Hi Lena, the regional health authority is putting out a tender and I want us in it. They need a self-driving robot that goes through wards and offices at night and fills them with disinfectant fog, so that cleaners no longer walk about in it with a backpack sprayer. Plan on 1,000 a year.

It should carry 13 litres of water-based disinfectant, mostly hypochlorous acid, put out at least 2.5 litres an hour at full output and run 5 hours on a charge, then find its own charger. The mist has to leave above 1.1 m, so that it clears beds and desks, and staff must be able to turn it by hand to any side of the room. It drives at 1 m/s and climbs 1:12 ramps fully loaded. If it hits a 15 mm door sill at full speed, nothing may bend. Keep it within 420 mm wide, 700 mm long and 1,500 mm high. It has to turn on the spot in a 900 mm corridor. Two people lift it into a van, so 50 kg empty at most. A spill or a leak mustn't reach the battery or the boards. It needs an emergency stop. The authority's own technicians will service it, so the battery has to come out with hand tools.

Tenders like this go at about €7,000, so parts and labour should stay under €2,500. You know the shop: we're sheet-metal people with an assembly hall and only two welders, and the moulder we use can't take anything over 400 mm on a side.

## Design

**1. What ramp and sill ask for**

At the limits the robot weighs 50 + 13 = 63 kg, or 618 N. On a 1:12 ramp it needs 51 N for the slope, 25 N to start at 0.4 m/s² and about 12.5 N for rolling: 89 N in all. If a hump lifts the casters, each drive wheel carries half the weight, 310 N. For a 15 mm sill at 1 m/s I estimate 1,160 N on one caster, still to be tested.

**2. Drive wheels in the middle, to turn in 900 mm**

Two drive wheels at the rear with casters in front would be simpler. With the axle 200 mm behind the middle of a 540 x 360 mm body, though, the front corners sweep a circle of about 1,000 mm. So the drive wheels stand near the middle, with two casters ahead and two behind. The widest sweep is now the head's rear corner, at about 740 mm.

**3. Springs on the drive wheels, not on the casters**

Six rigid wheels don't all touch the floor. At the foot of a 1:12 ramp the middle pair would hang about 9 mm in the air. Each drive wheel therefore slides on two 12 mm rods with ball bushings, 14 mm down and 11 mm up. Two springs of 1.5 N/mm, pressed 20 mm, give 60 N. With about 36 N of its own weight each wheel presses with 96 N. At a friction of 0.6 the pair pulls 2 x 96 x 0.6 = 115 N, against the 89 N needed.

**4. Hub motors, because there is no width for gearboxes**

The battery's fixings reach 79 mm from the centreline and the wheels begin at 109 mm. That leaves 30 mm a side, or 60 mm if the body grew to 420 mm, and a geared 150 W motor is longer than that. Outer-rotor motors inside 170 mm wheels need no such room. Each wheel needs 89 / 2 x 0.085 = 3.8 N·m; the motor gives 5 N·m rated and 12 N·m peak. The tyre's middle lies halfway between two 6003 bearings, so they share the load. At the carrier's face the C45 axle sees 310 N x 28 mm over 419 mm³, about 21 MPa.

**5. Battery in a keel, frame held by screws**

The 37 V, 28 Ah pack stands in a folded keel let through the floor plate, about 36 mm lower than it would on top of it. That helps a narrow, tall robot and leaves room for the electronics tray above. With two welders, the frame is two 3 mm plates on sawn hexagon posts, screwed together. The tray also ties the tops of the suspension rods. A channel over each front caster carries a sill's blow to the shell screws.

**6. A steel shell, not a moulded one**

A moulded body would be 540 mm long, past the moulder's 400 mm, and would need costly tools. The €2,500 aim points the same way: 1.5 mm sheet, laser-cut, folded, welded and powder-coated, needs no large tool. A V-backed slot in the nose gives the lidar almost 270 degrees; a depth camera looks out below it.

**7. Fog from a shallow well, not from the tank**

Six ultrasonic discs of 500 mL/h give 3 L/h. They need a steady, shallow layer of liquid. In the tank, 13 litres over some 70,000 mm² stand 186 mm deep and fall to nothing. So the discs sit under a separate well, and a float lever opens a valve in the tank's floor as the level drops. The float acts 80 mm from the pivot and the finger 8 mm, a gain of ten. Tank, basin, lid and float are PP, the flap and valve seals silicone and the wetted screws A4 stainless steel.

**8. Spills get a way out**

- A standpipe in the well ends 13.5 mm below the fan's air inlet. Its hose runs past the boards and the pack and out under the floor.
- The deck is a folded pan over the electronics, with foam at its rear joint and a foam lip round the opening below.
- A second hose drains the well through a coupling in the deck's side.
- Drips from the discs would hit the oscillator board below. A folded stainless roof stands 27 mm over it, and the leads from above come round its edges in loops, so that drips fall off before the plugs.

**9. Mist above everything, screens behind it**

A fan drives the mist up a chimney through the tank into a 75 mm pipe. The outlet's lower lip is at 1,241 mm, 91 mm over the camera turret, so mist aimed to the rear passes over it. The head stands on a welded portal behind the tank, with a screen on each face.

**10. Power, stop and leads**

One stop button sits in a cup at the rear. At 195 mm above the floor it has neither the height nor the palm button that ISO 13850 asks for, so a 40 mm palm button stands on top of the head, 1.1 m up. Either ends the mist and makes the driver brake; a second later the driver loses its supply and the motor phases are shorted. The charging strips stay dead until the dock is detected. The head's leads rise inside the centre post, the fogger's pass a gland in the deck, and the motor leads leave through the hollow axles with a slack loop for the suspension.

**Making**

- Frame, shell, portal, deck, board roof: mostly laser-cut and folded steel; steel tubes and aluminium hexagon posts sawn, the vented hatch punched, the stop button's cup spun.
- Carriers: milled aluminium. Hub shells: gravity die-cast, then turned.
- Fogger housings, tank, lid, nozzle: injection moulded; the largest is 356 x 364 mm.
- Pipe: sawn PVC; its neck and mouth turned.
- Pads and foam seals: die-cut.
- Bought: motor kits, bearings, casters, battery, driver, computers, sensors, screens, discs, fan, hoses.

**Assembly and service**

1. Floor plate with ribs, keel, casters and battery.
2. Carriers on their rods, posts, hub motors, guards.
3. Shell over the frame; sensors from below.
4. Upper plate, then the loaded tray through its window.
5. Portal, then the deck with the fogger built on it.
6. Tank, lid with pipe, nozzle, head.

To reach the battery, drain tank and well through the coupling, take off lid and tank, undo eight screws, free the fogger's leads and overflow hose, and lift the deck with the fogger and bring it forward from under the head. Unplug and unscrew the tray and lift it out through the window; then take off the battery's straps and lift out the pack, shifting it about 35 mm to the rear to clear the upper plate.

**Check against the brief**

- 13 L: met, 186 mm of 200 mm depth.
- 2.5 L/h: 3 L/h by the discs' rating; to be tested.
- 5 hours: met with a new pack at full fog by estimate, 37 x 28 / 170 = 6.1 h, which is longer than a tankful (13 / 3 = 4.3 h). With 2.6 Ah cells instead of 3.5 Ah it would be 770 / 170 = 4.5 h. Held open, the two brakes still to come may take 15 W at most: 1,036 / 185 = 5.6 h; the 170 W are still to be measured. Five hours then take 925 Wh, so a pack that has lost over a tenth falls short and must be replaced; how soon it ages that far has to be worked out.
- Finding its charger: to be tested.
- Mist above 1.1 m, to any side: met, 1,241 mm.
- 1 m/s: met, 112 rpm on 170 mm tyres; 150 W at 5 N·m make 286 rpm.
- Loaded 1:12 ramp: met for torque, and for grip down to a friction of about 0.5: 89 N / 192 N on the ramp, and 63 N / 138 N at its foot, where the springs are 9 mm longer but only half the slope counts. Wet floors are to be tested; if they grip less, stronger suspension springs are needed.
- Sill blow: about 100 MPa in the caster rib at the estimated load; to be tested, also on the casters themselves, rated for 40 kg, and at the rear pair, which has no ribs. At three times their rating the blow calls for stronger wheels, and for ribs at the rear too, where frame posts and freewheel switches are in the way. Omni wheels stand outside the ribs and twist them as well, so the ribs must be sized anew. The sill also exceeds the drive wheels' 11 mm of upward travel; that blow on rods, axles and carriers is still to be calculated.
- Size: met, 366 x 618 x 1,306 mm; casters swung outward widen it to 415 mm, omni wheels of at most 40 mm width to 410 mm. Turning: met, 740 mm.
- 50 kg: estimated at 43 to 47 kg; to be weighed with brakes, omni wheels and all ribs on.
- Leaks kept from battery and boards: to be tested, also with drips on the oscillator board's roof and on the signal lead from the control board, which passes level under the roof's rear edge, without a loop, and must get one.
- Battery out with hand tools: met.
- Emergency stop: met on the level as to place and function, with the palm button 1.1 m up and a second button low at the rear; the circuit's performance level c, which ISO 13850 asks for, isn't shown yet and needs its calculation. Missed on a ramp until the brakes are in: there the robot creeps on after the stop, at an estimated 0.1 m/s.
- €2,500: not costed. The untooled steel shell, the screwed frame and the gearless drive serve it.
- Moulder's 400 mm: met, 364 mm at most.
- Two welders for 1,000 a year: not shown; the hours for shell, portal and ribs must be added up.
- Hypochlorous acid: not shown. Wetted parts need a soak test, and the boards behind the vented hatch and in the vented fogger base a coating, as the room's fog gets in.

Still open, except the head's overhang, which I accept:

- Nothing holds the robot still on a ramp without power; I estimate that it creeps at 0.1 m/s. Each drive wheel needs a spring-applied brake with a hand release, for at least 51 x 0.085 / 2 = 2.2 N·m.
- About 61 N sideways at the head can tip it when full (549 N x 116 mm / 1,040 mm), and 47 N when empty, at 43 kg or 422 N. Omni wheels, 185 mm out, must replace the casters, which swing inward: 422 x 185 / 1,040 = 75 N when empty.
- From standstill it can't climb a 15 mm sill: the front casters would need 1.3 times their own load as push. We must ask the authority whether it has to; if so, it needs larger front wheels.
- The head overhangs the tank, which must be tipped forward as it is lifted out.
- The valve spring is 304, not 316, and needs a soak test; if it corrodes, it must be 316 like the stem.
- The discs' 1.7 MHz tuning must be proved on the bench.

**To be done next**

1. Find room for the brakes and the rear ribs, and a mount for the omni wheels, whose middle lies outside the floor plate; add all three to the model below, which lacks them, and test them. It can't be released before.
2. Resize the front ribs, still the old ones there; release waits for that too.
3. Weigh and cost the result.

design.py (build123d, millimetres) builds the pieces and their assembly, and ends with product, the parts list, where each made piece names the folder of its shop programs. Its other words: bodies: what moves as one, the first standing still; joins: how the copies of a body hold; joints: a tree, each at 0 in the pose drawn; holds_by: the pair that keeps a setting, or hand, or load; lifts_off: kept on by its weight, or free to be pulled out; stops: copies that meet at the end of a range; followers: pushed along until they touch; rolls: how it runs on the floor; springs: their two ends; cables: drawn only; order: each copy with the way it comes from, and how far; show: about six seconds of the product at work; along: threaded on before the wire is fixed; carries: the load of its use; yearly: how many are made in a year; spec: the ratings, loads, sizes and flows of such a product; drives: what moves each axis; tools: tool points with their payload. Part 1 of 4:

FILE: design.py
"""Self-driving disinfection robot: a six-wheeled steel base, an ultrasonic fogger with its mist pipe, and a portal with a two-faced head."""

import functools
import math

from build123d import *


# Sheet gauges and holes
SKIN, MEDIUM, PLATE, BAR = 1.52, 1.9, 3.04, 6.35
BEND = 2 * SKIN  # outside radius of a fold at the body's sharp edges
RELIEF, CORNER_GAP = 1.6, 0.3
EDGE_BREAK = 0.3  # brushed onto the cut edges of sheet and tube that are too large for the tumbler
CLEAR = {3: 3.4, 4: 4.5, 5: 5.5, 6: 6.6, 10: 10.5}
PITCH = {3: 0.5, 4: 0.7, 5: 0.8, 6: 1}
CLINCH_HOLE, STANDOFF_HOLE, CABLE_HOLE = {3: 4.2, 4: 5.4}, 4.2, 16
PILOT, BOSS_D = 2.3, 5.8  # for 2.9 mm thread-forming screws

# Body shell
SIDE_X, END_Y = 180, 270
UNDER_Z, SLOT_Z0, SLOT_Z1, TOP_Z = 110, 222, 276, 380
INSIDE_X, INSIDE_Y = SIDE_X - SKIN, END_Y - SKIN
NOSE_R, FLANGE_X, NOSE_TOP_Y = 20, 161, -168
SLOT_APEX, SLOT_SIDE_Y, SLOT_LAP = (33, -162), -33, 6
NOSE_WINDOW, NOSE_WINDOW_Z, PANE = (80, 32), 147, 3
LIDAR_Y, LIDAR_HOLE = -209, 60
SHELL_SCREW_X, SHELL_SCREW_YS = 170, (-242, -135, 120, 250)

# Rear panel
HATCH, HATCH_Z, HATCH_OPENING, HATCH_SCREW = (196, 92), 320, (176, 74), (93, 40)
VENT_D, VENT_PITCH, VENT_GRID, VENT_DROP = 3, 5, (35, 5), 24
STOP_AT, STOP_MOUTH, STOP_FOOT, STOP_DEPTH, STOP_HOLE = (81, 195), 60, 52, 30, 22.3  # hole to IEC 60947-5-1
DOCK_FACE, DOCK_Z, DOCK_STUD = (62, 45), 210, 38
JACK_AT, POWER_AT, BUTTON_HOLE = (-78, 198), (-114, 198), 19.2
CONTACT_Z, CONTACT_PITCH, CONTACT_STUD = 133, 24, 55
CONTACT_BASE, CONTACT_BOSS, STRIP, STRIP_SCREW, STRIP_THREAD = (124, 42, 4), (94, 16, 4), (88, 12, BAR), 30, 3.6
LUG_T, LUG_REACH, LUG_RISE, CONTACT_SLEEVE, JACK_BEZEL = 0.5, 7, 11, (3.2, 5), (8.4, 16, 1.6)
SONAR_X, SONAR_Z, SONAR_D, SONAR_HOLE = 15.5, 91, 18, 18.3

FLOOR_Z, FLOOR_INSET = UNDER_Z - PLATE, 3
KEEL_X, KEEL_Z, KEEL_Y, KEEL_FLANGE_X = 62, 72, -130, 79
KEEL_SCREW_X, KEEL_SCREW_YS, STRAP_YS = 71.5, (-115, 70, 250), (-60, 130)
BATTERY, BATTERY_Y, BATTERY_BAY, PAD, PAD_GAP = (110, 270, 105), 30, (120, 282), 3, 2
BATTERY_Z = KEEL_Z + SKIN + PAD
STRAP_WIDTH, STRAP_X, STRAP_Z, PAD_R = 24, BATTERY[0] / 2 + PAD_GAP, BATTERY_Z + BATTERY[2] + PAD_GAP, 4
STRAP_PAD, SIDE_PAD, SIDE_PAD_Z = (BATTERY[0] - 10, STRAP_WIDTH), (60, STRAP_WIDTH), 147
END_STOP_Y, END_STOP_WIDTH, END_STOP_TOP, END_STOP_STUD = BATTERY[1] / 2 + PAD_GAP, 80, 145, (28, 156)
POST_FLATS, POST_THREAD = 16, 14
FRAME_POSTS = [(s * x, y) for x, y in ((92, -88), (140, 240)) for s in (1, -1)]
UPPER_Z, UPPER_X, UPPER_YS = TOP_Z - PLATE, 160, (-166, 267)
UPPER_WINDOWS = [((0, 64), (224, 280)), ((0, -128), (200, 44))]
TRAY_Z, TRAY_X, TRAY_YS = 245, 108, (-66, 199)
TRAY_POSTS = [(100, 191), (-100, 191)]
COMPUTER, COMPUTER_Y, DRIVER, DRIVER_Y, UNIT_FLANGE = (126, 110, 42), -3, (130, 97, 31), 110, 4.2
CONTROL_BOARD, CONTROL_Y, CONTROL_LIFT, BOARD = (200, 104), 132, 10, 1.6
CONTROL_HOLES = [(x, y) for x in (-80, 0, 80) for y in (-47, 47)]
CONTROL_PLUGS = {"battery": (-62, 43), "driver": (-42, 43), "fogger": (-22, 43), "strips": (-77, 8), "jack": (-77, -14), "power": (16, 44), "stop": (31, 44),
                 "sonar": (48, 44), "dock": (66, 44), "bus": (79, 0), "computer": (62, -45), "lidar": (42, -45), "head": (24, -45), "mist": (11, -45), "left brake": (92, -30), "right brake": (-92, -30), "palm": (0, 30)}
SHELF_LIFT, SHELF_X, SHELF_YS, BLIND_X, BLIND_Z = 55, 45, (-260, -150), 30, 273
SHELF_Z = FLOOR_Z + SHELF_LIFT
SENSOR_BAY, SENSOR_LAP = (48, -144), (18, 6)
SENSOR_SCREWS = [(s * 57, y) for y in (-252, -156) for s in (1, -1)]
SHELF_POSTS = [(x, y) for x in (37, -37) for y in (-228, -166)]
LIDAR_SCREW, CAMERA_SCREW, CAMERA_Y, LIDAR_WAY = 22, 22, -250, SHELF_Z + 24

# Running gear; a drive unit is drawn on the +x side of its axle's line
DRIVE_Y, WHEEL_X, WHEEL_D, WHEEL_W = -8, 109, 170, 50
AXLE_Z = WHEEL_D / 2
CASTER_X, CASTER_PITCH, CASTER_D, CASTER_W, TRAIL, FORK_R, STEM = 143, 206, 75, 28, 27, 28, 20
GUARD_XS, GUARD_Y, GUARD_Z, GUARD_FLANGE = (106, 172), 95, 42, 18
GUARD_SCREWS = [(x, s * (GUARD_Y + 10)) for x in (120, 152) for s in (1, -1)]
WHEEL_WELL, LEG_WELL, MOTOR_HOLE, SONAR_WAY = (106, 162, 89), (78, 26), (93, 78), (0, 218)
CASTER_RIB, CASTER_RIB_YS = (34, 24), (-258, -120)
FREEWHEEL_AT, FREEWHEEL_HOLE, FREEWHEEL_DEPTH = (147, 124), (22, 30), 26

# Suspension
GUIDE_X, GUIDE_Y, GUIDE_HEAD, GUIDE_FLANGE = 93, 45, 16, (22, 4)
BUMP, REBOUND, BUFFER = 11, 14, 6
BUSHING, BUSHING_GROOVE, CLIP_SPAN, CLIP = (12, 21, 57), (20, 1.3), 46, (26, 1.2)  # LM12LUU, with DIN 471 circlips
CARRIER, LEG_WIDTH, CAP_SCREW_Y, CAP_THREAD, CAP_T = (25.4, 120, 43.2), 48, 16, 15, 9.53
BUSHING_Z = UNDER_Z + BUFFER + REBOUND
CLIP_ZS = (BUSHING_Z + (BUSHING[2] - CLIP_SPAN) / 2, BUSHING_Z + (BUSHING[2] + CLIP_SPAN) / 2 - CLIP[1])
CARRIER_Z = CLIP_ZS[1] - CARRIER[2]
SEAT_FLANGE, SEAT_SPIGOT, SEAT_BORE = (23, 2), (16.8, 3), 12.5
SPRING_ZS = (BUSHING_Z + BUSHING[2] + SEAT_FLANGE[1], TRAY_Z - GUIDE_FLANGE[1])
SPRING_D, SPRING_WIRE, SPRING_COILS, SPRING_FREE = 21, 1.8, 10, 72  # 30 N each: a tyre bears 96 N, and the casters keep over half of the empty robot's weight

# Hub motor, with z outward from the wheel's inner face
BEARING = (17, 35, 10)  # 6003
BEARING_ZS, AXLE_END, AXLE_STUB, AXLE_FLATS, AXLE_BORE = (5, 35), -29, 16.8, 15, 8
COLLAR_D, COLLAR_ZS, STATOR_SEAT, LEAD_HOLE = 26, (16, 24), 22, 6
HUB_D, HUB_BORE, HUB_WALL, HUB_BOSS, COVER_T, SEAL = 148, 134, 4, 44, 4, (28, 4)
STATOR_D, STATOR_ZS, STATOR_TEETH, MAGNETS, WEB_Z = 119, (15, 35), 18, 20, 26
COVER_SCREWS = [(70.5 * math.cos(math.radians(a)), 70.5 * math.sin(math.radians(a))) for a in range(0, 360, 60)]
ENCODER_SCREWS = [(32 * math.cos(math.radians(a)), 32 * math.sin(math.radians(a))) for a in range(90, 360, 120)]
COVER_THREAD, ENCODER_Z = 8, 16.2

# Deck and portal
DECK_LIFT, DECK_YS, RAIL_Y = 25, (-172, 216), 218
DECK_Z = TOP_Z + DECK_LIFT + SKIN
DECK_SCREWS = [(150, -158), (-150, -158)]
DECK_TAB, TAB_SCREW = (14, 14), (163, -180)
DECK_SEAL, WINDOW_LIP, WINDOW_R = (6, 3), (5, 4), 15
RAIL_SCREWS = [(s * x, y) for x, y in ((125, 230), (32, 256)) for s in (1, -1)]
DECK_RESTS = [(s * 124, y) for y in (-110, 182) for s in (1, -1)]
DECK_PORT, DECK_PORT_D, GLAND_HOLE = (82, 389), 10.3, 16.3
PORTAL_POST, CENTRE_POST, TUBE_WALL, TUBE_R, PORTAL_RISE = (40, 30), (30, 30), 1.5, 2.5, 534
PORTAL_Y = END_Y - PORTAL_POST[1] / 2
CROSSBAR_Z, CROSSBAR_H, PORTAL_R = DECK_Z + PORTAL_RISE, 42, 26
GUSSET = [(END_Y, 387), (166, 387), (166, 418), (241, 490), (END_Y, 490)]
GUSSET_LOW_Z, GUSSET_HIGH_Z, GUSSET_DECK_YS = 396, 472, (208, 176)
GUSSET_SCREWS = [(PORTAL_Y, GUSSET_HIGH_Z), *((y, GUSSET_LOW_Z) for y in (PORTAL_Y, *GUSSET_DECK_YS))]

# Head, about the middle of its floor
HEAD_Y, HEAD_Z = 250, CROSSBAR_Z + CROSSBAR_H
HEAD_X, HEAD_HALF, HEAD_H, HEAD_TOP_YS, HEAD_R, HEAD_WALL, HEAD_FLOOR = 100, 98, 117, (-56, 28), 5, 2.5, PLATE
GLASS, LCD, SCREEN_RISE = (184, 112, 1.5), (165, 100, 5), (61.5, 68)  # 7 inch module
GLASS_R, TAPE = 6, 0.6
HEAD_BOSSES = [(s * 89, y) for y in (-89.5, 86.5) for s in (1, -1)]
HEAD_SCREW_XS = (-70, -30, 30, 70)
TURRET_Y, TURRET_D, TURRET_H, TURRET_SCREW, TURRET_WAY = -14, 72, 51, 17, (0, 24)
HEAD_BUTTON, USB_AT, USB_SLOT = (-65, -14), (-40, 80), (26, 8)
PALM_AT, PALM_PLATE = (68, -14), (46, 1)
TABLET, TABLET_Y, TABLET_SCREW, SPEAKER_AT = (100, 60), -42, (45, 24), (-50, 46)

# Fogger, about its axis and above its underside
FOG_Y, FOOT, RUBBER_FOOT = 36, (30, 5), (20, 16.8)
FOG_Z = DECK_Z + FOOT[1]
FOG_X, FOG_HALF, SEAM_Z, FOG_H = 178, 182, 148, 383
FOG_R, FOG_CHAMFER, FOG_WALL = 26, 18, 3.5
BELLY_FOOT_R, END_FILLET, SIDE_FILLET, GRIP_FILLET = 12, 3.5, 3, 2  # the fillets lie in the walls' inside corners
DRAFT, SHUT_OFF = 0.6, 3  # the moulded walls lean
LEAN = math.tan(math.radians(DRAFT))
BELLY_X, BELLY_Z, BELLY_R = 143, 36, 40
FEET = [(x, y) for x in (124, -124) for y in (130, -130)]
RUBBER_FEET = [(126, 0), (-126, 0), (0, 142), (0, -142)]
KNOB_Z, KNOB_D, KNOB_H, BEZEL, BEZEL_RIM, FASCIA_T, SHAFT_D, SHAFT_FLAT = 88.5, 50, 25, (137, 101), 4, 2, 6, 4.5
LEVEL_WINDOW, LEVEL_Z = (22, 124), 247.5
OPENING, GRIP_Z, GRIP_R, GRIP_WEB = (140, 147), 324.5, 15, 2.5
LID_Z, LID_DROP, PIPE_D, PIPE_WALL, PIPE_LENGTH = 381, 22.5, 75, 2.3, 390  # DN 75 pipe
SKIRT_D, SKIRT_H, CONE_D, CONE_H, SPIGOT_D, SPIGOT_H = 132, 12, 92, 45, 69, 100
COLLAR_SCREWS = [(58 * math.cos(math.radians(a)), 58 * math.sin(math.radians(a))) for a in (90, 210, 330)]
ELBOW_D, ELBOW_R, ELBOW_ANGLE, SLEEVE_H, MOUTH_H, MOUTH_GROOVE, MOUTH_GROOVE_ZS = 70, 38, 60, 37, 27, (73.8, 1.5), (7, 12, 17, 22)
NECK_SPIGOT, NECK_FLANGE, NECK_JOURNAL, NECK_BORE = (69.2, 20), (74, 2), (70.6, 28), 63
RING, RING_Z, RING_GROOVE, SOCKET, MOUTH_SPIGOT, ELBOW_WALL = (67, 2), 20, (67.7, 2.65), (71, 32), (69, 3), 2
SOCKET_FILLET, SLEEVE_FILLET, LIP_REACH = 2, 1.1, 2

# Fogger's inside
WET_WALL, PILLAR, PILLAR_FLATS, PILLAR_THREAD = 3, 135, 14, 12
BASIN_Z = FOG_WALL + PILLAR
BASIN_TOP, BASIN_RIM_Z = BASIN_Z + WET_WALL, 158
WELL, WELL_Y, WELL_Z = (208, 144), -40, 80
DISCS = [(x, y) for x in (-36, 0, 36) for y in (-66, -16)]
DISC_BORE, BOOT_D, BOOT_H, RETAINER_SCREW, RETAINER_T = 18, 25, 5, 17, SKIN
DISC_SEAT_Z = WELL_Z - 9
RETAINER_Z = DISC_SEAT_Z - 4.2
FAN, FAN_Y, FAN_HOLES, FAN_COLLAR = (80, 25), 83, 71.5, (76, 8)
VALVE_AT, VALVE_LIFT, STEM_D, STEM_NECK, STEM_BUTTON, VALVE_SEAL, VALVE_SEAL_HOLE = (76, 20), 2.5, 3.5, 2.5, (9, 1.5), (17, 2), 2.1
BUTTON_Z, VALVE_GUIDE, VALVE_SEAT, FEED_HOLE, FEED_PITCH = 146, (3.9, 5.9), (13.4, 15, 1), 3, 9.6
VALVE_SPRING_D, VALVE_WIRE, VALVE_COILS, VALVE_FREE = 7.5, 0.5, 10, 13.5
FLOAT, FLOAT_REACH, FLOAT_WALL, FLOAT_ARM, FINGER_Y, TRUNNION = (44, 56, 38), 80, 2, 15, 8, (3, 23)
PIVOT, FIN_X, FIN_T = (VALVE_AT[0], VALVE_AT[1] - FINGER_Y, 140.5), 9, 2
LEVEL_SWITCH_AT, DRAIN_AT, DRAIN_BORE, DRAIN_SPIGOT, HOSE, HOSE_R = (-76, -70), (0, 20), 4.6, (7.4, 16), (7, 10), 30
OVERFLOW_AT, STANDPIPE, OVERFLOW_Z, OVERFLOW_BORE, OVERFLOW_SPIGOT, OVERFLOW_HOSE = (-70, 14), (17, 22), 136, 7.2, 10.6, (10, 14)
OVERFLOW_WAY_D, OVERFLOW_GLAND_HOLE, OUTFALL, OUTFALL_HOLE, OUTFALL_Z = 31, 20.3, (-119, 128), 20, 96
GUTTER, GUTTER_X, GUTTER_Z = 5, -124, 135
KEY_AT, KEY_D, KEY_BORE, KEY_TOP, KEY_POCKET = (-76, 80), 14, 10, 180, 22
BRACKET_SCREW, BRACKET_WIDTH, BRACKET_ZS = (134, 50), 120, (BASIN_TOP + FAN_COLLAR[1], 178, 215)
TANK, TANK_R, TANK_Z, CHIMNEY_Z = (276, 290), 22, 158, 378
FLAP_PLAN, FLAP_R, FLAP_Y, FLAP_FOOT, FLAP_T, FLAP_ANGLE, FLAP_PRESS = (230, 255), 20, 5.5, (4, 12), 1, 52, 1.2
FLAP_GROOVE, RIB_T, FOOT_LIFT, LIP_INSET, LIP_DEPTH = (3.5, 9), 1.8, 0.4, 3.8, 8
FLAP_ROOM = TANK_Z - BASIN_TOP
RIM_Z, RIM_OPENING, RIM_TONGUE = LID_Z - FLAP_ROOM - WET_WALL, (210, 234), (2, 4)
HANDLE_X, HANDLE_WIDTH, HANDLE_TOP = 63, 18, 377
WALL_RIB_AT, WALL_RIB_H, WALL_RIB_REACH, WALL_RIB_T, RIB_DRAFT = 45, 140, 42, 0.9, 0.5
SINK, SINK_Y, SINK_FOOT, SINK_FOOT_T, SINK_BASE, SINK_FINS = (216, 80, 22), -56, 12, 4.5, 5, 9
SINK_SCREWS = [(x, s * (SINK[1] + SINK_FOOT) / 2) for x in (-90, 90) for s in (1, -1)]
OSCILLATOR_HOLES = [(x, y) for x in (-103, 0, 103) for y in (-24, 24)]
OSCILLATOR_Z, THERMAL_PAD = FOG_WALL + SINK[2] + 1, 1
OSCILLATOR_XS = (-83, -52, -21, 21, 52, 83)
OSCILLATOR_PLUGS = {"supply": (70, 31), "fan": (30, 31), "knob": (-30, 31), "level": (-62, 31), "lamp": (-46, 31), "status": (-7.5, 32.5)}
DISC_PLUG_Y, FOG_CABLE, FOG_WAY_D, FOG_VENTS = -31, (-36, 62), 25, (4, 28, 10, 19)
CONVERTER, CONVERTER_AT, CONVERTER_SCREW = (74, 74, 32), (72, 45), 30
BOARD_ROOF_X, BOARD_ROOF_FOOT, BOARD_ROOF_YS, BOARD_ROOF_Z, BOARD_ROOF_GAP = 114, 134, (-106, 0), 55.5, (-90, -30)
ROOF_SCREW_X, ROOF_SCREW_YS = 125, (-98, -20)

UP, DOWN, FRONT, REAR, LEFT, RIGHT = (0, 0, 1), (0, 0, -1), (0, -1, 0), (0, 1, 0), (1, 0, 0), (-1, 0, 0)
STANDING = (Align.CENTER, Align.CENTER, Align.MIN)
HANGING = (Align.CENTER, Align.CENTER, Align.MAX)


# Sketches and features that many pieces share

def at_x(x):
    """The side view (y, z) at x."""
    return Plane.YZ.offset(x)


def at_y(y):
    """The front view (x, z) at y; it faces the front."""
    return Plane.XZ.offset(-y)


def at_z(z):
    return Plane.XY.offset(z)


def outline(*corners):
    """A face through corners (u, v) or (u, v, radius)."""
    area = sum(a[0] * b[1] - b[0] * a[1] for a, b in zip(corners, corners[1:] + corners[:1]))
    corners = corners if area > 0 else corners[::-1]
    face = Face(Wire.make_polygon([c[:2] for c in corners]))
    for u, v, radius in (c for c in corners if len(c) == 3):
        face = face.fillet_2d(radius, [face.vertices().sort_by_distance((u, v, 0))[0]])
    return face


def panel(u0, u1, v0, v1, radius=0):
    return outline(*((u, v, radius) if radius else (u, v) for u, v in ((u0, v0), (u1, v0), (u1, v1), (u0, v1))))


def centred(size, at=(0, 0), radius=0, grow=0):
    u, v = size[0] / 2 + grow, size[1] / 2 + grow
    return panel(at[0] - u, at[0] + u, at[1] - v, at[1] + v, radius)


def both_sides(*half):
    """The corners of a symmetric outline from those with u > 0."""
    return (*half, *((-c[0], *c[1:]) for c in half[::-1]))


def beside(path, distance):
    """The path moved to its left by distance, with mitred corners."""
    ways = [(Vector(b[:2]) - Vector(a[:2])).normalized() for a, b in zip(path, path[1:])]
    lefts = [Vector(-w.Y, w.X) for w in ways]
    moved = [Vector(p[:2]) + (a + b) * (distance / (1 + a.dot(b))) for p, a, b in zip(path, lefts[:1] + lefts, lefts + lefts[-1:])]
    return [(p.X, p.Y) for p in moved]


def folded(*path, t=SKIN, r=SKIN):
    """The section of a folded sheet; the metal lies left of the path, r is the inside radius."""
    other = beside(path, t)
    near, far = [path[0]], [other[0]]
    for a, b, c, twin in zip(path, path[1:], path[2:], other[1:]):
        turns_left = (b[0] - a[0]) * (c[1] - b[1]) > (b[1] - a[1]) * (c[0] - b[0])
        near.append((*b, r + t * turns_left))
        far.append((*twin, r + t * (not turns_left)))
    return outline(*near, path[-1], other[-1], *far[::-1])


def turned(*profile, mode=Mode.ADD):
    """Revolves a profile (radius, z) about z."""
    revolve(Plane.XZ * outline(*profile), Axis.Z, mode=mode)


def window(plane, face, depth=2 * SKIN):
    extrude(plane * face, amount=depth, both=True, mode=Mode.SUBTRACT)


def holes(plane, places, d, depth=2 * SKIN):
    with Locations(plane), Locations(*places):
        Cylinder(d / 2, 2 * depth, mode=Mode.SUBTRACT)


def drill_depth(size, thread):
    return thread + 2 * PITCH[size]


def tapped(plane, places, size, thread):
    """Blind threads under the plane, each with its core hole and drill point."""
    core, depth = (size - PITCH[size]) / 2, drill_depth(size, thread)
    with Locations(plane), Locations(*places):
        Cylinder(size / 2, thread, align=HANGING, mode=Mode.SUBTRACT)
        Cylinder(core, depth, align=HANGING, mode=Mode.SUBTRACT)
        with Locations((0, 0, -depth)):
            Cone(0, core, core / math.tan(math.radians(59)), align=HANGING, mode=Mode.SUBTRACT)


def pegs(places, d, root, tip, draft=DRAFT, mode=Mode.ADD):
    """Round bosses or core pins that are d across at the tip and widen toward the root."""
    wide = d / 2 + abs(tip - root) * math.tan(math.radians(draft))
    with Locations(at_z(min(root, tip))), Locations(*places):
        if draft:
            Cone(*((wide, d / 2) if root < tip else (d / 2, wide)), abs(tip - root), align=STANDING, mode=mode)
        else:
            Cylinder(d / 2, abs(tip - root), align=STANDING, mode=mode)


def drafted(face, wide_z, narrow_z, draft=DRAFT, mode=Mode.ADD, radius=0):
    """Extrudes a plan from wide_z to narrow_z, leaning in; radius rounds the narrow end."""
    plan = at_z(wide_z) * face
    solid = extrude(plan if narrow_z > wide_z else -plan, amount=abs(narrow_z - wide_z), taper=draft, mode=Mode.PRIVATE).solid()
    add(solid.fillet(radius, solid.edges().group_by(Axis.Z)[-(narrow_z > wide_z)]) if radius else solid, mode=mode)


def creases(part):
    """The edges at which two faces meet at an angle."""
    normals = {}
    for face in part.faces():
        for edge in face.edges():
            normals.setdefault(edge, []).append(face.normal_at(edge @ 0.5))
    return [edge for edge, (a, *others) in normals.items() if any(a.get_angle(b) > 5 for b in others)]


def break_edges(part, size, thickness=SKIN, but=lambda edge: False):
    """Chamfers the cut edges of a sheet piece on both faces, but for its screw holes; a size of 0 leaves it as the laser cuts it."""
    kept = lambda edge: but(edge) or abs(edge.length - thickness) < 0.001 or edge.is_closed and 2 * edge.radius < CABLE_HOLE - 1
    if size:
        chamfer([edge for edge in creases(part) if not kept(edge)], size)


def pan(y0, y1):
    """A full-width pan at deck level, with four flanges and closed corners."""
    foot, back = TOP_Z + CORNER_GAP, BEND + RELIEF / 2
    across = folded((SIDE_X, foot), (SIDE_X, DECK_Z), (-SIDE_X, DECK_Z), (-SIDE_X, foot))
    along = folded((y1, foot), (y1, DECK_Z), (y0, DECK_Z), (y0, foot))
    extrude(at_y(y1 - back) * across, amount=y1 - y0 - 2 * back)
    extrude(at_x(0) * along, amount=SIDE_X - back, both=True)
    for y in (y0 + SKIN, y1):
        extrude(at_y(y) * panel(-SIDE_X, SIDE_X, foot, DECK_Z - back), amount=SKIN)
    for x in (-SIDE_X, INSIDE_X):
        extrude(at_x(x) * panel(y0 + SKIN + CORNER_GAP, y1 - SKIN - CORNER_GAP, foot, DECK_Z - back), amount=SKIN)


def in_pan_corner(edge):
    """Inside a closed corner, where no hand comes."""
    return abs(abs(edge.center().X) - INSIDE_X) < 0.001 and not edge.is_closed and edge.center().Z > TOP_Z + BEND


def four(u, v, at=(0, 0)):
    return [(at[0] + a * u, at[1] + b * v) for a in (1, -1) for b in (1, -1)]


def pair(u, v=0):
    return [(u, v), (-u, v)]


def on_fogger(places):
    return [(x, y + FOG_Y) for x, y in places]


def on_both_drives(places):
    return [(s * x, DRIVE_Y + s * y) for s in (1, -1) for x, y in places]


CASTERS = four(CASTER_X, CASTER_PITCH, (0, DRIVE_Y))
GUIDES = on_both_drives([(GUIDE_X, GUIDE_Y), (GUIDE_X, -GUIDE_Y)])
KEEL_SCREWS = [p for y in KEEL_SCREW_YS for p in pair(KEEL_SCREW_X, y)]
STRAP_SCREWS = [p for y in STRAP_YS for p in pair(KEEL_SCREW_X, y)]
SHELL_SCREWS = [p for y in SHELL_SCREW_YS for p in pair(SHELL_SCREW_X, y)]
COMPUTER_EARS, DRIVER_EARS = (COMPUTER[0] / 2 + 6, COMPUTER[1] / 2 - 12), (DRIVER[0] / 2 + 6, DRIVER[1] / 2 - 12)
COMPUTER_SCREWS, DRIVER_SCREWS = four(*COMPUTER_EARS, (0, COMPUTER_Y)), four(*DRIVER_EARS, (0, DRIVER_Y))
BOARD_POSTS = [(x, y + CONTROL_Y) for x, y in CONTROL_HOLES]
END_STOP_STUDS = four(*END_STOP_STUD, (0, BATTERY_Y))
DECK_POSTS = DECK_SCREWS + DECK_RESTS + RAIL_SCREWS
FLOOR_WAYS = [*pair(*MOTOR_HOLE), SONAR_WAY]
FRONT_CASTERS = [at for at in CASTERS if at[1] < 0]
FOG_WAYS = [FOG_CABLE, DRAIN_AT]
HATCH_SCREWS = four(*HATCH_SCREW, (0, HATCH_Z))
REAR_STUDS = pair(CONTACT_STUD, CONTACT_Z) + pair(DOCK_STUD, DOCK_Z)
STRIP_SCREWS = four(STRIP_SCREW, CONTACT_PITCH / 2)
RETAINER_SCREWS = [(x, y + s * RETAINER_SCREW) for x, y in DISCS for s in (1, -1)]
FAN_SCREWS = four(FAN_HOLES / 2, FAN_HOLES / 2, (0, FAN_Y))
FLOOR_NUTS = KEEL_SCREWS + SENSOR_SCREWS + on_both_drives(GUARD_SCREWS)
BRACKET_SCREWS = four(*BRACKET_SCREW)
CONVERTER_SCREWS = four(CONVERTER_SCREW, CONVERTER_SCREW, CONVERTER_AT)
ROOF_SCREWS = [p for y in ROOF_SCREW_YS for p in pair(ROOF_SCREW_X, y)]


# Frame

def make_floor_plate(edge_break=EDGE_BREAK):
    x, y, r = SIDE_X - FLOOR_INSET, END_Y - FLOOR_INSET, NOSE_R - FLOOR_INSET
    inner, outer, half = WHEEL_WELL
    well = outline((outer, half, 4), (inner, half, 4), (inner, LEG_WELL[1], 2), (*LEG_WELL, 2), (LEG_WELL[0], -LEG_WELL[1], 2), (inner, -LEG_WELL[1], 2), (inner, -half, 4), (outer, -half, 4))
    with BuildPart() as plate:
        extrude(at_z(FLOOR_Z) * outline(*both_sides((x, -y, r), (x, y, 3))), amount=PLATE)
        top = at_z(UNDER_Z)
        window(top, centred(BATTERY_BAY, (0, BATTERY_Y), 3))
        window(top, panel(-SENSOR_BAY[0], SENSOR_BAY[0], -END_Y - 5, SENSOR_BAY[1], 3))
        for turn in (0, 180):
            window(top, Location((0, DRIVE_Y, 0), turn) * well)
        holes(top, CASTERS, CLEAR[10])
        holes(top, FRAME_POSTS + TRAY_POSTS + GUIDES, CLEAR[6])
        holes(top, SHELL_SCREWS, CLEAR[4] + 0.5)
        holes(top, FLOOR_WAYS, CABLE_HOLE)
        holes(top, [OUTFALL], OUTFALL_HOLE)
        for at in pair(*FREEWHEEL_AT):
            window(top, centred(FREEWHEEL_HOLE, at, 1))
        holes(top, FLOOR_NUTS, CLINCH_HOLE[4])
        holes(top, STRAP_SCREWS + END_STOP_STUDS, 4)
        break_edges(plate.part, edge_break, PLATE)
    return plate.part


def make_caster_rib():
    """Stitch-welded over a front caster, about its stem; it carries a sill's blow to the shell's screws ahead of the caster and behind it."""
    x, (front, rear) = CASTER_RIB[0] / 2, (y - FRONT_CASTERS[0][1] for y in CASTER_RIB_YS)
    with BuildPart() as rib:
        extrude(at_y(rear) * folded((-x, CASTER_RIB[1]), (-x, 0), (x, 0), (x, CASTER_RIB[1]), t=PLATE, r=PLATE), amount=rear - front)
        holes(Plane.XY, [(0, 0)], CLEAR[10] + 0.5, PLATE)
    return rib.part


def make_keel(edge_break=EDGE_BREAK):
    """The battery stands in it, and lifts out through the upper plate once the tray is off."""
    lip, rear = FLOOR_Z - SKIN, INSIDE_Y - 0.5
    with BuildPart() as keel:
        section = folded((-KEEL_FLANGE_X, lip), (-KEEL_X, lip), (-KEEL_X, KEEL_Z), (KEEL_X, KEEL_Z), (KEEL_X, lip), (KEEL_FLANGE_X, lip))
        extrude(at_y(rear) * section, amount=rear - KEEL_Y)
        bow = KEEL_Y - BEND - RELIEF
        extrude(at_x(0) * folded((bow, lip + 1), (bow, KEEL_Z), (KEEL_Y + 10, KEEL_Z)), amount=KEEL_X - BEND - RELIEF / 2, both=True)
        holes(at_z(FLOOR_Z), KEEL_SCREWS, CLEAR[4] + 0.3)
        break_edges(keel.part, edge_break)
    return keel.part


def make_battery_pad():
    with BuildPart() as pad:
        extrude(centred(BATTERY, radius=PAD_R), amount=PAD)
    return pad.part


def make_battery_strap():
    x = STRAP_X
    with BuildPart() as strap:
        section = folded((-KEEL_FLANGE_X, UNDER_Z), (-x, UNDER_Z), (-x, STRAP_Z), (x, STRAP_Z), (x, UNDER_Z), (KEEL_FLANGE_X, UNDER_Z))
        extrude(at_y(0) * section, amount=STRAP_WIDTH / 2, both=True)
        holes(at_z(UNDER_Z), pair(KEEL_SCREW_X), CLEAR[4] + 0.5)
    return strap.part


def make_strap_pad():
    """Foam, squeezed by a third between strap and battery."""
    with BuildPart() as pad:
        extrude(centred(STRAP_PAD, radius=PAD_R), amount=-PAD)
    return pad.part


def make_side_pad():
    with BuildPart() as pad:
        extrude(centred(SIDE_PAD, radius=PAD_R), amount=PAD)
    return pad.part


def make_battery_stop():
    """Takes the pack's weight in a collision, and keeps it off the bay's cut edge."""
    with BuildPart() as stop:
        section = folded((END_STOP_Y, END_STOP_TOP), (END_STOP_Y, UNDER_Z), (END_STOP_STUD[1] + 9, UNDER_Z), t=PLATE, r=PLATE)
        extrude(at_x(0) * section, amount=END_STOP_WIDTH / 2, both=True)
        holes(at_z(UNDER_Z), pair(*END_STOP_STUD), CLEAR[4] + 0.5, PLATE)
    return stop.part


def hexagon(flats):
    with BuildSketch() as section:
        RegularPolygon(flats / 2, 6, major_radius=False)
    return section.sketch


def post(length):
    with BuildPart() as bar:
        extrude(hexagon(POST_FLATS), amount=length)
        tapped(at_z(length), [(0, 0)], 6, POST_THREAD)
        tapped(Plane.YX, [(0, 0)], 6, POST_THREAD)
    return bar.part


def make_frame_post():
    return post(UPPER_Z - UNDER_Z)


def make_tray_post():
    return post(TRAY_Z - UNDER_Z)


def make_electronics_tray():
    with BuildPart() as tray:
        extrude(at_z(TRAY_Z) * panel(-TRAY_X, TRAY_X, *TRAY_YS, 8), amount=MEDIUM)
        holes(at_z(TRAY_Z), GUIDES + TRAY_POSTS, CLEAR[6])
        holes(at_z(TRAY_Z), COMPUTER_SCREWS + DRIVER_SCREWS, CLINCH_HOLE[4])
        holes(at_z(TRAY_Z), BOARD_POSTS, STANDOFF_HOLE)
    return tray.part


def make_upper_plate(edge_break=EDGE_BREAK):
    """The loaded tray and the battery pass through its large window."""
    with BuildPart() as plate:
        extrude(at_z(UPPER_Z) * panel(-UPPER_X, UPPER_X, *UPPER_YS, 4), amount=PLATE)
        top = at_z(TOP_Z)
        for middle, size in UPPER_WINDOWS:
            window(top, centred(size, middle, WINDOW_R))
        holes(top, FRAME_POSTS, CLEAR[6])
        holes(top, [(0, PORTAL_Y)], CABLE_HOLE)
        holes(top, DECK_POSTS, CLEAR[5])
        break_edges(plate.part, edge_break, PLATE)
    return plate.part


def make_window_lip():
    """Closed-cell foam round the upper plate's large window: what runs in under the deck can't drip on the boards or the pack."""
    middle, size = UPPER_WINDOWS[0]
    with BuildPart() as lip:
        extrude(centred(size, middle, WINDOW_R + WINDOW_LIP[0], WINDOW_LIP[0]), amount=WINDOW_LIP[1])
        window(Plane.XY, centred(size, middle, WINDOW_R), WINDOW_LIP[1])
    return lip.part


def make_sensor_cover():
    """Closes the floor under the nose; shelf, lidar and camera come down with it."""
    x = SENSOR_BAY[0] + SENSOR_LAP[0]
    with BuildPart() as cover:
        extrude(at_z(FLOOR_Z) * panel(-x, x, FLOOR_INSET - END_Y, SENSOR_BAY[1] + SENSOR_LAP[1], 3), amount=-MEDIUM)
        holes(at_z(FLOOR_Z), SENSOR_SCREWS, CLEAR[4] + 0.5)
        holes(at_z(FLOOR_Z), SHELF_POSTS, CLEAR[4])
    return cover.part


def make_sensor_shelf():
    """Carries the lidar above and the depth camera below; its upright blinds the gap between the slot's walls."""
    front, rear = SHELF_YS
    with BuildPart() as shelf:
        extrude(at_x(0) * folded((front, SHELF_Z), (rear, SHELF_Z), (rear, BLIND_Z)), amount=SHELF_X, both=True)
        for s in (1, -1):
            window(at_y(rear), outline((s * SHELF_X, SLOT_Z0 - 30), (s * BLIND_X, SLOT_Z0 - 15), (s * BLIND_X, BLIND_Z), (s * SHELF_X, BLIND_Z)))
        holes(at_y(rear), [(0, LIDAR_WAY)], CABLE_HOLE)
        holes(at_z(SHELF_Z), SHELF_POSTS, CLEAR[4])
        holes(at_z(SHELF_Z), four(LIDAR_SCREW, LIDAR_SCREW, (0, LIDAR_Y)) + pair(CAMERA_SCREW, CAMERA_Y), CLEAR[3])
    return shelf.part


# Suspension and hub motor

def make_wheel_guard(edge_break=EDGE_BREAK):
    inner, outer = GUARD_XS
    neck = FLOOR_Z - BEND - RELIEF
    with BuildPart() as guard:
        plan = folded((inner, -GUARD_Y), (outer, -GUARD_Y), (outer, GUARD_Y), (inner, GUARD_Y))
        extrude(at_z(GUARD_Z) * plan, amount=neck - GUARD_Z)
        extrude(at_x(outer - SKIN) * panel(-GUARD_Y + BEND + RELIEF, GUARD_Y - BEND - RELIEF, neck, FLOOR_Z), amount=SKIN)
        tab = at_x(inner) * folded((GUARD_Y, neck), (GUARD_Y, FLOOR_Z - SKIN), (GUARD_Y + GUARD_FLANGE, FLOOR_Z - SKIN))
        for face in (tab, tab.mirror(Plane.XZ)):
            extrude(face, amount=outer - inner - 2 * BEND, dir=LEFT)
        window(at_y(0), outline((inner, GUARD_Z), (outer - GUARD_FLANGE, GUARD_Z), (outer - GUARD_FLANGE, AXLE_Z - 10, 8), (inner, AXLE_Z - 10)), GUARD_Y + 1)
        holes(at_z(FLOOR_Z), GUARD_SCREWS, CLEAR[4] + 0.3)
        break_edges(guard.part, edge_break)
    return guard.part


LEG_Z = AXLE_Z - AXLE_FLATS / 2 + 0.5  # the cap bears on the axle, half a millimetre short of the leg
AXLE_SEAT_Z = AXLE_Z + AXLE_FLATS / 2


def make_wheel_carrier():
    with BuildPart() as carrier:
        with Locations((0, 0, CARRIER_Z)):
            Box(*CARRIER, align=STANDING)
            Box(CARRIER[0], LEG_WIDTH, CARRIER_Z - LEG_Z, align=HANGING)
        window(at_x(0), panel(-BEARING[0] / 2, BEARING[0] / 2, LEG_Z, AXLE_SEAT_Z), CARRIER[0])
        holes(at_z(CARRIER_Z), [(0, GUIDE_Y), (0, -GUIDE_Y)], BUSHING[1], CARRIER[2])
        chamfer(carrier.edges().filter_by(GeomType.CIRCLE).group_by(Axis.Z)[-1], 0.3)
        tapped(Plane((0, 0, LEG_Z), LEFT, DOWN), [(0, CAP_SCREW_Y), (0, -CAP_SCREW_Y)], 6, CAP_THREAD)
    return carrier.part


def make_axle_cap():
    with BuildPart() as cap:
        extrude(centred((CARRIER[0] - 1.4, LEG_WIDTH + 4), radius=3), amount=-CAP_T)
        holes(Plane.XY, [(0, CAP_SCREW_Y), (0, -CAP_SCREW_Y)], CLEAR[6], CAP_T)
    return cap.part


GUIDE_LENGTH, BUMP_Z = TRAY_Z - UNDER_Z, SPRING_ZS[0] + SEAT_SPIGOT[1] + BUMP
GUIDE_SHOULDER, GUIDE_NECK = BUMP_Z + BUFFER - UNDER_Z, SPRING_ZS[1] - UNDER_Z
GUIDE_R = (BUSHING[0] - 0.01) / 2  # ground to g6


def guide_profile(r):
    return [(r - 0.5, 0), (r, 0.5), (r, GUIDE_SHOULDER), (GUIDE_HEAD / 2, GUIDE_SHOULDER), (GUIDE_HEAD / 2, GUIDE_NECK)]


def make_guide_rod():
    """Hardened where the balls run; its hexagon takes the spanner and is the spring's upper seat, so the tray bears no spring."""
    with BuildPart() as rod:
        turned((0, 0), *guide_profile(GUIDE_R), (0, GUIDE_NECK))
        extrude(at_z(GUIDE_NECK) * hexagon(GUIDE_FLANGE[0]), amount=GUIDE_FLANGE[1])
        tapped(at_z(GUIDE_LENGTH), [(0, 0)], 6, POST_THREAD)
        tapped(Plane.YX, [(0, 0)], 6, POST_THREAD)
    return rod.part


def make_ball_bushing():
    bore, d, length = BUSHING
    root, width = BUSHING_GROOVE
    with BuildPart() as bushing:
        turned((bore / 2, 0), (d / 2, 0), (d / 2, length), (bore / 2, length))
        for z in ((length - CLIP_SPAN) / 2, (length + CLIP_SPAN) / 2 - width):
            turned((root / 2, z), (d, z), (d, z + width), (root / 2, z + width), mode=Mode.SUBTRACT)
    return bushing.part


def make_bushing_clip():
    with BuildPart() as clip:
        turned((BUSHING_GROOVE[0] / 2, 0), (CLIP[0] / 2, 0), (CLIP[0] / 2, CLIP[1]), (BUSHING_GROOVE[0] / 2, CLIP[1]))
        window(Plane.XY, panel(-1, 1, 0, CLIP[0]))
    return clip.part


SEAT_TOP = SEAT_FLANGE[1] + SEAT_SPIGOT[1]
SEAT_PROFILE = [(SEAT_SPIGOT[0] / 2 - 0.5, SEAT_TOP), (SEAT_SPIGOT[0] / 2, SEAT_TOP - 0.5), (SEAT_SPIGOT[0] / 2, SEAT_FLANGE[1]), (SEAT_FLANGE[0] / 2, SEAT_FLANGE[1])]


def make_spring_seat():
    with BuildPart() as seat:
        turned((SEAT_BORE / 2, SEAT_TOP), *SEAT_PROFILE, (SEAT_FLANGE[0] / 2, 0), (SEAT_BORE / 2, 0))
    return seat.part


def ring(inside, outside, height):
    with BuildPart() as part:
        turned((inside / 2, 0), (outside / 2, 0), (outside / 2, height), (inside / 2, height))
    return part.part


def make_suspension_spring():
    return ring(SPRING_D - 2 * SPRING_WIRE, SPRING_D, SPRING_ZS[1] - SPRING_ZS[0])


JOURNAL, SEAT = BEARING[0] / 2 - 0.005, STATOR_SEAT / 2 + 0.02  # journals g6, as the inner rings stand still under the load
AXLE_TIP, FLAT_END = BEARING_ZS[1] + BEARING[2] - 0.5, GUIDE_X + CARRIER[0] / 2 - WHEEL_X
AXLE_INBOARD = [(AXLE_STUB / 2 - 0.5, AXLE_END), (AXLE_STUB / 2, AXLE_END + 0.5), (AXLE_STUB / 2, -2), (JOURNAL, -1), (JOURNAL, BEARING_ZS[0] + BEARING[2]),
                (STATOR_SEAT / 2, BEARING_ZS[0] + BEARING[2]), (STATOR_SEAT / 2, COLLAR_ZS[0]), (COLLAR_D / 2, COLLAR_ZS[0]), (COLLAR_D / 2, COLLAR_ZS[1])]
AXLE_OUTBOARD = [(JOURNAL - 0.5, AXLE_TIP), (JOURNAL, AXLE_TIP - 0.5), (JOURNAL, BEARING_ZS[1]), (SEAT - 0.5, BEARING_ZS[1]), (SEAT, BEARING_ZS[1] - 0.5), (SEAT, COLLAR_ZS[1])]
LEAD_Z = sum(COLLAR_ZS) / 2


def make_axle():
    """Stands still; the motor's and the encoder's leads come in through its bore."""
    with BuildPart() as axle:
        turned((AXLE_BORE / 2, AXLE_END), *AXLE_INBOARD, *AXLE_OUTBOARD[::-1], (0, AXLE_TIP), (0, COLLAR_ZS[1] + AXLE_BORE / 2 / math.tan(math.radians(59))), (AXLE_BORE / 2, COLLAR_ZS[1]))
        for s in (1, -1):
            window(Plane.XZ, panel(s * AXLE_FLATS / 2, s * AXLE_STUB, AXLE_END, FLAT_END), AXLE_STUB)
        holes(at_x(0), [(0, LEAD_Z)], LEAD_HOLE, COLLAR_D)
    return axle.part


ROTOR_ZS = (STATOR_ZS[0] - 1, STATOR_ZS[1] + 1)
HUB_FLOOR_Z, HUB_SEAT_Z = WHEEL_W - HUB_WALL, BEARING_ZS[1] + BEARING[2] + 0.3
HUB_BORE_PROFILE = [(HUB_BORE / 2 + 0.5, COVER_T), (HUB_BORE / 2, COVER_T + 0.5), (HUB_BORE / 2, ROTOR_ZS[1]), (HUB_BORE / 2 - 2, ROTOR_ZS[1])]
HUB_POCKET = [(HUB_BORE / 2 - 2.5, HUB_FLOOR_Z, 3), (HUB_BOSS / 2 + 0.5, HUB_FLOOR_Z, 3)]
BEARING_SEAT = (BEARING[1] - 0.02) / 2  # N7, as the outer rings turn under the load
HUB_SEAT_PROFILE = [(HUB_BOSS / 2, ROTOR_ZS[1]), (BEARING_SEAT + 0.5, ROTOR_ZS[1]), (BEARING_SEAT, ROTOR_ZS[1] + 0.5), (BEARING_SEAT, HUB_SEAT_Z), (SEAL[0] / 2 + 1, HUB_SEAT_Z)]
HUB_RECESS = [(SEAL[0] / 2 + 0.8, HUB_FLOOR_Z + 0.5), (0, HUB_FLOOR_Z + 0.5)]


def make_hub_shell():
    with BuildPart() as shell:
        turned((0, WHEEL_W), (HUB_D / 2 - 1, WHEEL_W), (HUB_D / 2, WHEEL_W - 1), (HUB_D / 2, COVER_T), *HUB_BORE_PROFILE, *HUB_POCKET, *HUB_SEAT_PROFILE, *HUB_RECESS)
        tapped(Plane((0, 0, COVER_T), LEFT, DOWN), COVER_SCREWS, 3, COVER_THREAD)
    return shell.part


COVER_TOP = BEARING_ZS[0] + BEARING[2]
COVER_OUTSIDE = [(HUB_BOSS / 2 - 0.5, COVER_TOP), (HUB_BOSS / 2, COVER_TOP - 0.5), (HUB_BOSS / 2, COVER_T + 2), (HUB_BORE / 2 - 0.53, COVER_T + 2), (HUB_BORE / 2 - 0.03, COVER_T + 1.5),
                 (HUB_BORE / 2 - 0.03, COVER_T), (HUB_D / 2, COVER_T)]
COVER_INSIDE = [(BEARING_SEAT + 0.5, COVER_TOP), (BEARING_SEAT, COVER_TOP - 0.5), (BEARING_SEAT, BEARING_ZS[0]), (SEAL[0] / 2, BEARING_ZS[0]), (SEAL[0] / 2, 0)]


def make_hub_cover():
    with BuildPart() as cover:
        turned(*COVER_OUTSIDE, (HUB_D / 2, 0), *COVER_INSIDE[::-1])
        holes(Plane.XY, COVER_SCREWS, CLEAR[3], COVER_T)
    return cover.part


def make_tyre():
    with BuildPart() as tyre:
        turned((HUB_D / 2 + 0.05, 0), (WHEEL_D / 2, 0, 7), (WHEEL_D / 2, WHEEL_W, 7), (HUB_D / 2 + 0.05, WHEEL_W))
    return tyre.part


def make_stator():
    """Bought wound, on its spider, with a Hall sensor in every third slot of one half."""
    z0, z1 = STATOR_ZS
    with BuildPart() as stator:
        turned((STATOR_SEAT / 2, COLLAR_ZS[1]), (16, COLLAR_ZS[1]), (16, WEB_Z), (37, WEB_Z), (37, z0), (42, z0), (42, z1), (37, z1), (37, WEB_Z + 5), (16, WEB_Z + 5), (16, z1 - 0.5), (STATOR_SEAT / 2, z1 - 0.5))
        with Locations(at_z((z0 + z1) / 2)):
            with PolarLocations(50, STATOR_TEETH):
                Box(18, 6, z1 - z0)  # tooth
                Box(12, 13, z1 - z0 + 10)  # coil
            with PolarLocations(58.5, STATOR_TEETH):
                Box(3, 17, z1 - z0)  # pole shoe
        with Locations(at_z(z0 + 2)), PolarLocations(58.5, 3, 180 / STATOR_TEETH, 180):
            Box(1.6, 4, 4)  # Hall sensor, at the air gap
        Cylinder(STATOR_D / 2, 2 * WHEEL_W, mode=Mode.INTERSECT)
        holes(at_z(WEB_Z), ENCODER_SCREWS, 3, 5)
    return stator.part

def make_magnet_ring():
    z0, z1 = ROTOR_ZS
    with BuildPart() as rotor:
        turned((STATOR_D / 2 + 0.5, z0), (HUB_BORE / 2 - 0.03, z0), (HUB_BORE / 2 - 0.03, z1), (STATOR_D / 2 + 0.5, z1))
        with Locations(at_z(z0)), PolarLocations(STATOR_D / 2, MAGNETS):
            Box(7, 2, z1 - z0, align=STANDING, mode=Mode.SUBTRACT)
    return rotor.part


def make_encoder_board():
    with BuildPart() as board:
        turned((19, ENCODER_Z), (36, ENCODER_Z), (36, ENCODER_Z + BOARD), (19, ENCODER_Z + BOARD))
        pegs(ENCODER_SCREWS, 6, ENCODER_Z, WEB_Z, 0)
        holes(at_z(ENCODER_Z), ENCODER_SCREWS, CLEAR[3], 12)
    return board.part


# Caster, about its swivel axis; the wheel trails toward +y

FORK_Z = FLOOR_Z - 6


def make_caster_stem():
    with BuildPart() as stem:
        turned((0, FORK_Z - 9), (10, FORK_Z - 9), (10, FORK_Z - 6.1), (6, FORK_Z - 6.1), (6, FORK_Z), (25, FORK_Z), (25, FLOOR_Z, 1), (5, FLOOR_Z), (5, FLOOR_Z + STEM), (0, FLOOR_Z + STEM))
    return stem.part


def make_caster_fork():
    tail, axle_z, top = TRAIL + 19, CASTER_D / 2, FORK_Z - 0.05
    with BuildPart() as fork:
        for radius, roof, mode in ((FORK_R, top, Mode.ADD), (FORK_R - 4, FORK_Z - 6, Mode.SUBTRACT)):
            with BuildSketch():
                with Locations((0, FORK_R)):
                    SlotCenterToCenter(2 * FORK_R, 2 * radius, rotation=90)
            extrude(amount=roof, mode=mode)
        side = outline((-FORK_R - 2, top), (-FORK_R - 2, top - 14), (TRAIL - 12, axle_z - 10, 10), (tail, axle_z - 10, 6), (tail, top, 8))
        extrude(at_x(0) * side, amount=FORK_R + 1, both=True, mode=Mode.INTERSECT)
        holes(at_z(top), [(0, 0)], 12.1, 8)
        with Locations(at_x(0)), Locations((TRAIL, axle_z)):
            Cylinder(4, 2 * FORK_R)
            with Locations((0, 0, FORK_R), (0, 0, -FORK_R)):
                Cylinder(6.5, 5)
    return fork.part


def make_caster_wheel():
    r, w = CASTER_D / 2, CASTER_W / 2
    with BuildPart() as wheel:
        turned(*((u, -v, *c) for u, v, *c in ((4.05, FORK_R - 4.2), (9, FORK_R - 4.2), (9, w), (r, w, w - 2))), (r, w, w - 2), (9, w), (9, FORK_R - 4.2), (4.05, FORK_R - 4.2))
    return wheel.part


# Body shell: welded, ground flush and coated as one

def side_panel(s, edge_break):
    x, flange_y = s * SIDE_X, NOSE_TOP_Y + RELIEF
    web = outline((INSIDE_Y, UNDER_Z + BEND), (NOSE_R - END_Y, UNDER_Z + BEND), (NOSE_R - END_Y, SLOT_Z0), (SLOT_SIDE_Y, SLOT_Z0), (SLOT_SIDE_Y, SLOT_Z1), (-END_Y, SLOT_Z1, BEND),
                  (-END_Y, TOP_Z, BEND), (NOSE_TOP_Y, TOP_Z), (NOSE_TOP_Y, TOP_Z - BEND - RELIEF), (flange_y, TOP_Z - BEND - RELIEF), (flange_y, TOP_Z - BEND), (INSIDE_Y, TOP_Z - BEND))
    with BuildPart() as side:
        extrude(at_x(x) * web, amount=SKIN, dir=(-s, 0, 0))
        extrude(at_y(INSIDE_Y) * folded(*[(s * FLANGE_X, UNDER_Z), (x, UNDER_Z), (x, UNDER_Z + 10)][::s]), amount=INSIDE_Y + END_Y - NOSE_R)
        extrude(at_y(INSIDE_Y) * folded(*[(x, TOP_Z - 10), (x, TOP_Z), (s * FLANGE_X, TOP_Z)][::s]), amount=INSIDE_Y - flange_y)
        holes(at_z(UNDER_Z), [(s * SHELL_SCREW_X, y) for y in SHELL_SCREW_YS], CLINCH_HOLE[4])
        break_edges(side.part, edge_break)
    return side.part


def make_left_panel(edge_break=EDGE_BREAK):
    return side_panel(1, edge_break)


def make_right_panel(edge_break=EDGE_BREAK):
    return side_panel(-1, edge_break)


def make_rear_panel(edge_break=EDGE_BREAK):
    face = at_y(END_Y)
    with BuildPart() as rear:
        extrude(face * outline(*both_sides((KEEL_X, KEEL_Z, 1), (KEEL_X, UNDER_Z, 1), (SIDE_X, UNDER_Z, 1), (SIDE_X, TOP_Z, 1))), amount=SKIN)
        window(face, centred(HATCH_OPENING, (0, HATCH_Z), 4))
        window(face, centred(DOCK_FACE, (0, DOCK_Z), 1, grow=0.3))
        with BuildSketch(face):
            with Locations((0, CONTACT_Z + CONTACT_PITCH / 2), (0, CONTACT_Z - CONTACT_PITCH / 2)):
                SlotOverall(CONTACT_BOSS[0] + 0.6, CONTACT_BOSS[1] + 0.6)
        extrude(amount=SKIN, mode=Mode.SUBTRACT)
        holes(face, [STOP_AT], STOP_MOUTH)
        holes(face, [JACK_AT], 8.2)
        holes(face, [POWER_AT], BUTTON_HOLE)
        holes(face, pair(SONAR_X, SONAR_Z), SONAR_HOLE)
        holes(face, HATCH_SCREWS, CLINCH_HOLE[3])
        holes(face, REAR_STUDS, 3)
        break_edges(rear.part, edge_break)
    return rear.part


def make_lower_nose(edge_break=EDGE_BREAK):
    r = NOSE_R
    with BuildPart() as nose:
        extrude(at_z(UNDER_Z) * folded((-SIDE_X, 0), (-SIDE_X, -END_Y), (SIDE_X, -END_Y), (SIDE_X, 0), r=r - SKIN), amount=SLOT_Z0 - UNDER_Z)
        split(bisect_by=at_y(r - END_Y), keep=Keep.TOP)
        window(at_y(-END_Y), centred(NOSE_WINDOW, (0, NOSE_WINDOW_Z), 1))
        break_edges(nose.part, edge_break)
    return nose.part


SLOT_EDGE = ((INSIDE_X, SLOT_SIDE_Y + SLOT_LAP), (SLOT_APEX[0], SLOT_APEX[1] + SLOT_LAP))


def make_upper_nose(edge_break=EDGE_BREAK):
    """Top, front and the slot's ceiling in one channel."""
    with BuildPart() as nose:
        extrude(at_x(0) * folded((NOSE_TOP_Y, TOP_Z), (-END_Y, TOP_Z), (-END_Y, SLOT_Z1), (SLOT_EDGE[0][1], SLOT_Z1)), amount=INSIDE_X, both=True)
        window(at_z(SLOT_Z1), outline(*both_sides(*SLOT_EDGE)))
        holes(at_z(TOP_Z), pair(*TAB_SCREW), CLINCH_HOLE[4])
        break_edges(nose.part, edge_break)
    return nose.part


def make_slot_floor(edge_break=EDGE_BREAK):
    with BuildPart() as floor:
        extrude(at_z(SLOT_Z0) * outline(*both_sides((INSIDE_X, -INSIDE_Y, NOSE_R - SKIN), *SLOT_EDGE)), amount=-SKIN)
        holes(at_z(SLOT_Z0), [(0, LIDAR_Y)], LIDAR_HOLE)
        break_edges(floor.part, edge_break)
    return floor.part


SLOT_RUN = (INSIDE_X - SLOT_APEX[0], SLOT_SIDE_Y - SLOT_APEX[1])
SLOT_WALL = math.floor(math.hypot(*SLOT_RUN))


def make_slot_wall():
    with BuildPart() as wall:
        extrude(centred((SLOT_WALL, SLOT_Z1 - SLOT_Z0)), amount=SKIN / 2, both=True)
    return wall.part


CUP_T, CUP_R = 1.21, 4


def make_stop_cup():
    """The recess that guards the stop button; z = 0 is its inside floor."""
    with BuildPart() as cup:
        wall = folded((STOP_MOUTH / 2 + 0.2, STOP_DEPTH + 3), (STOP_FOOT / 2, 0), (STOP_HOLE / 2, 0), t=CUP_T, r=CUP_R)
        revolve(Plane.XZ * wall, Axis.Z)
        split(bisect_by=at_z(STOP_DEPTH), keep=Keep.BOTTOM)
    return cup.part


def make_hatch():
    with BuildPart() as hatch:
        with BuildSketch():
            Rectangle(*HATCH)
            with Locations((0, -VENT_DROP)), GridLocations(VENT_PITCH, VENT_PITCH, *VENT_GRID):
                Circle(VENT_D / 2, mode=Mode.SUBTRACT)
        extrude(amount=SKIN)
        holes(Plane.XY, four(*HATCH_SCREW), CLEAR[3])
    return hatch.part


def pane(size, lap):
    with BuildPart() as part:
        extrude(centred(size, radius=3, grow=lap), amount=PANE)
    return part.part


def make_nose_window():
    return pane(NOSE_WINDOW, 6)


# Rear fittings; z points out of the panel, from its inner face

def make_contact_block():
    """Only insulates: brass sleeves through it carry the current and the screws' force."""
    with BuildPart() as block:
        extrude(centred(CONTACT_BASE), amount=-CONTACT_BASE[2])
        with BuildSketch():
            with GridLocations(1, CONTACT_PITCH, 1, 2):
                SlotOverall(*CONTACT_BOSS[:2])
        extrude(amount=CONTACT_BOSS[2])
        holes(Plane.XY, STRIP_SCREWS, CONTACT_SLEEVE[1] + 0.2, 6)
        holes(Plane.XY, pair(CONTACT_STUD), CLEAR[3], 6)
    return block.part


STRIP_EDGE = 3


def make_charging_strip():
    with BuildPart() as strip:
        with BuildSketch():
            SlotOverall(*STRIP[:2])
        extrude(amount=STRIP[2])
        fillet(strip.edges().group_by(Axis.Z)[-1], STRIP_EDGE)
        tapped(Plane((0, 0, 0), LEFT, DOWN), pair(STRIP_SCREW), 3, STRIP_THREAD)
    return strip.part


def make_ring_terminal():
    """Its barrel stands up beside the screw's head."""
    with BuildPart() as terminal:
        with BuildSketch():
            Circle(3.3)
            add(panel(0, LUG_REACH + 1.8, -1.8, 1.8))
        extrude(amount=LUG_T)
        pegs([(LUG_REACH, 0)], 3.4, 0, LUG_RISE, 0)
        holes(Plane.XY, [(0, 0)], 3.2)
    return terminal.part


def make_dock_sensor():
    with BuildPart() as sensor:
        extrude(centred(DOCK_FACE, radius=1), amount=SKIN + 0.5)
        extrude(centred((2 * DOCK_STUD + 12, DOCK_FACE[1] + 6), radius=3), amount=-CONTACT_BASE[2])
        Box(50, 38, 20, align=HANGING)
        holes(Plane.XY, pair(DOCK_STUD), CLEAR[3], 6)
    return sensor.part
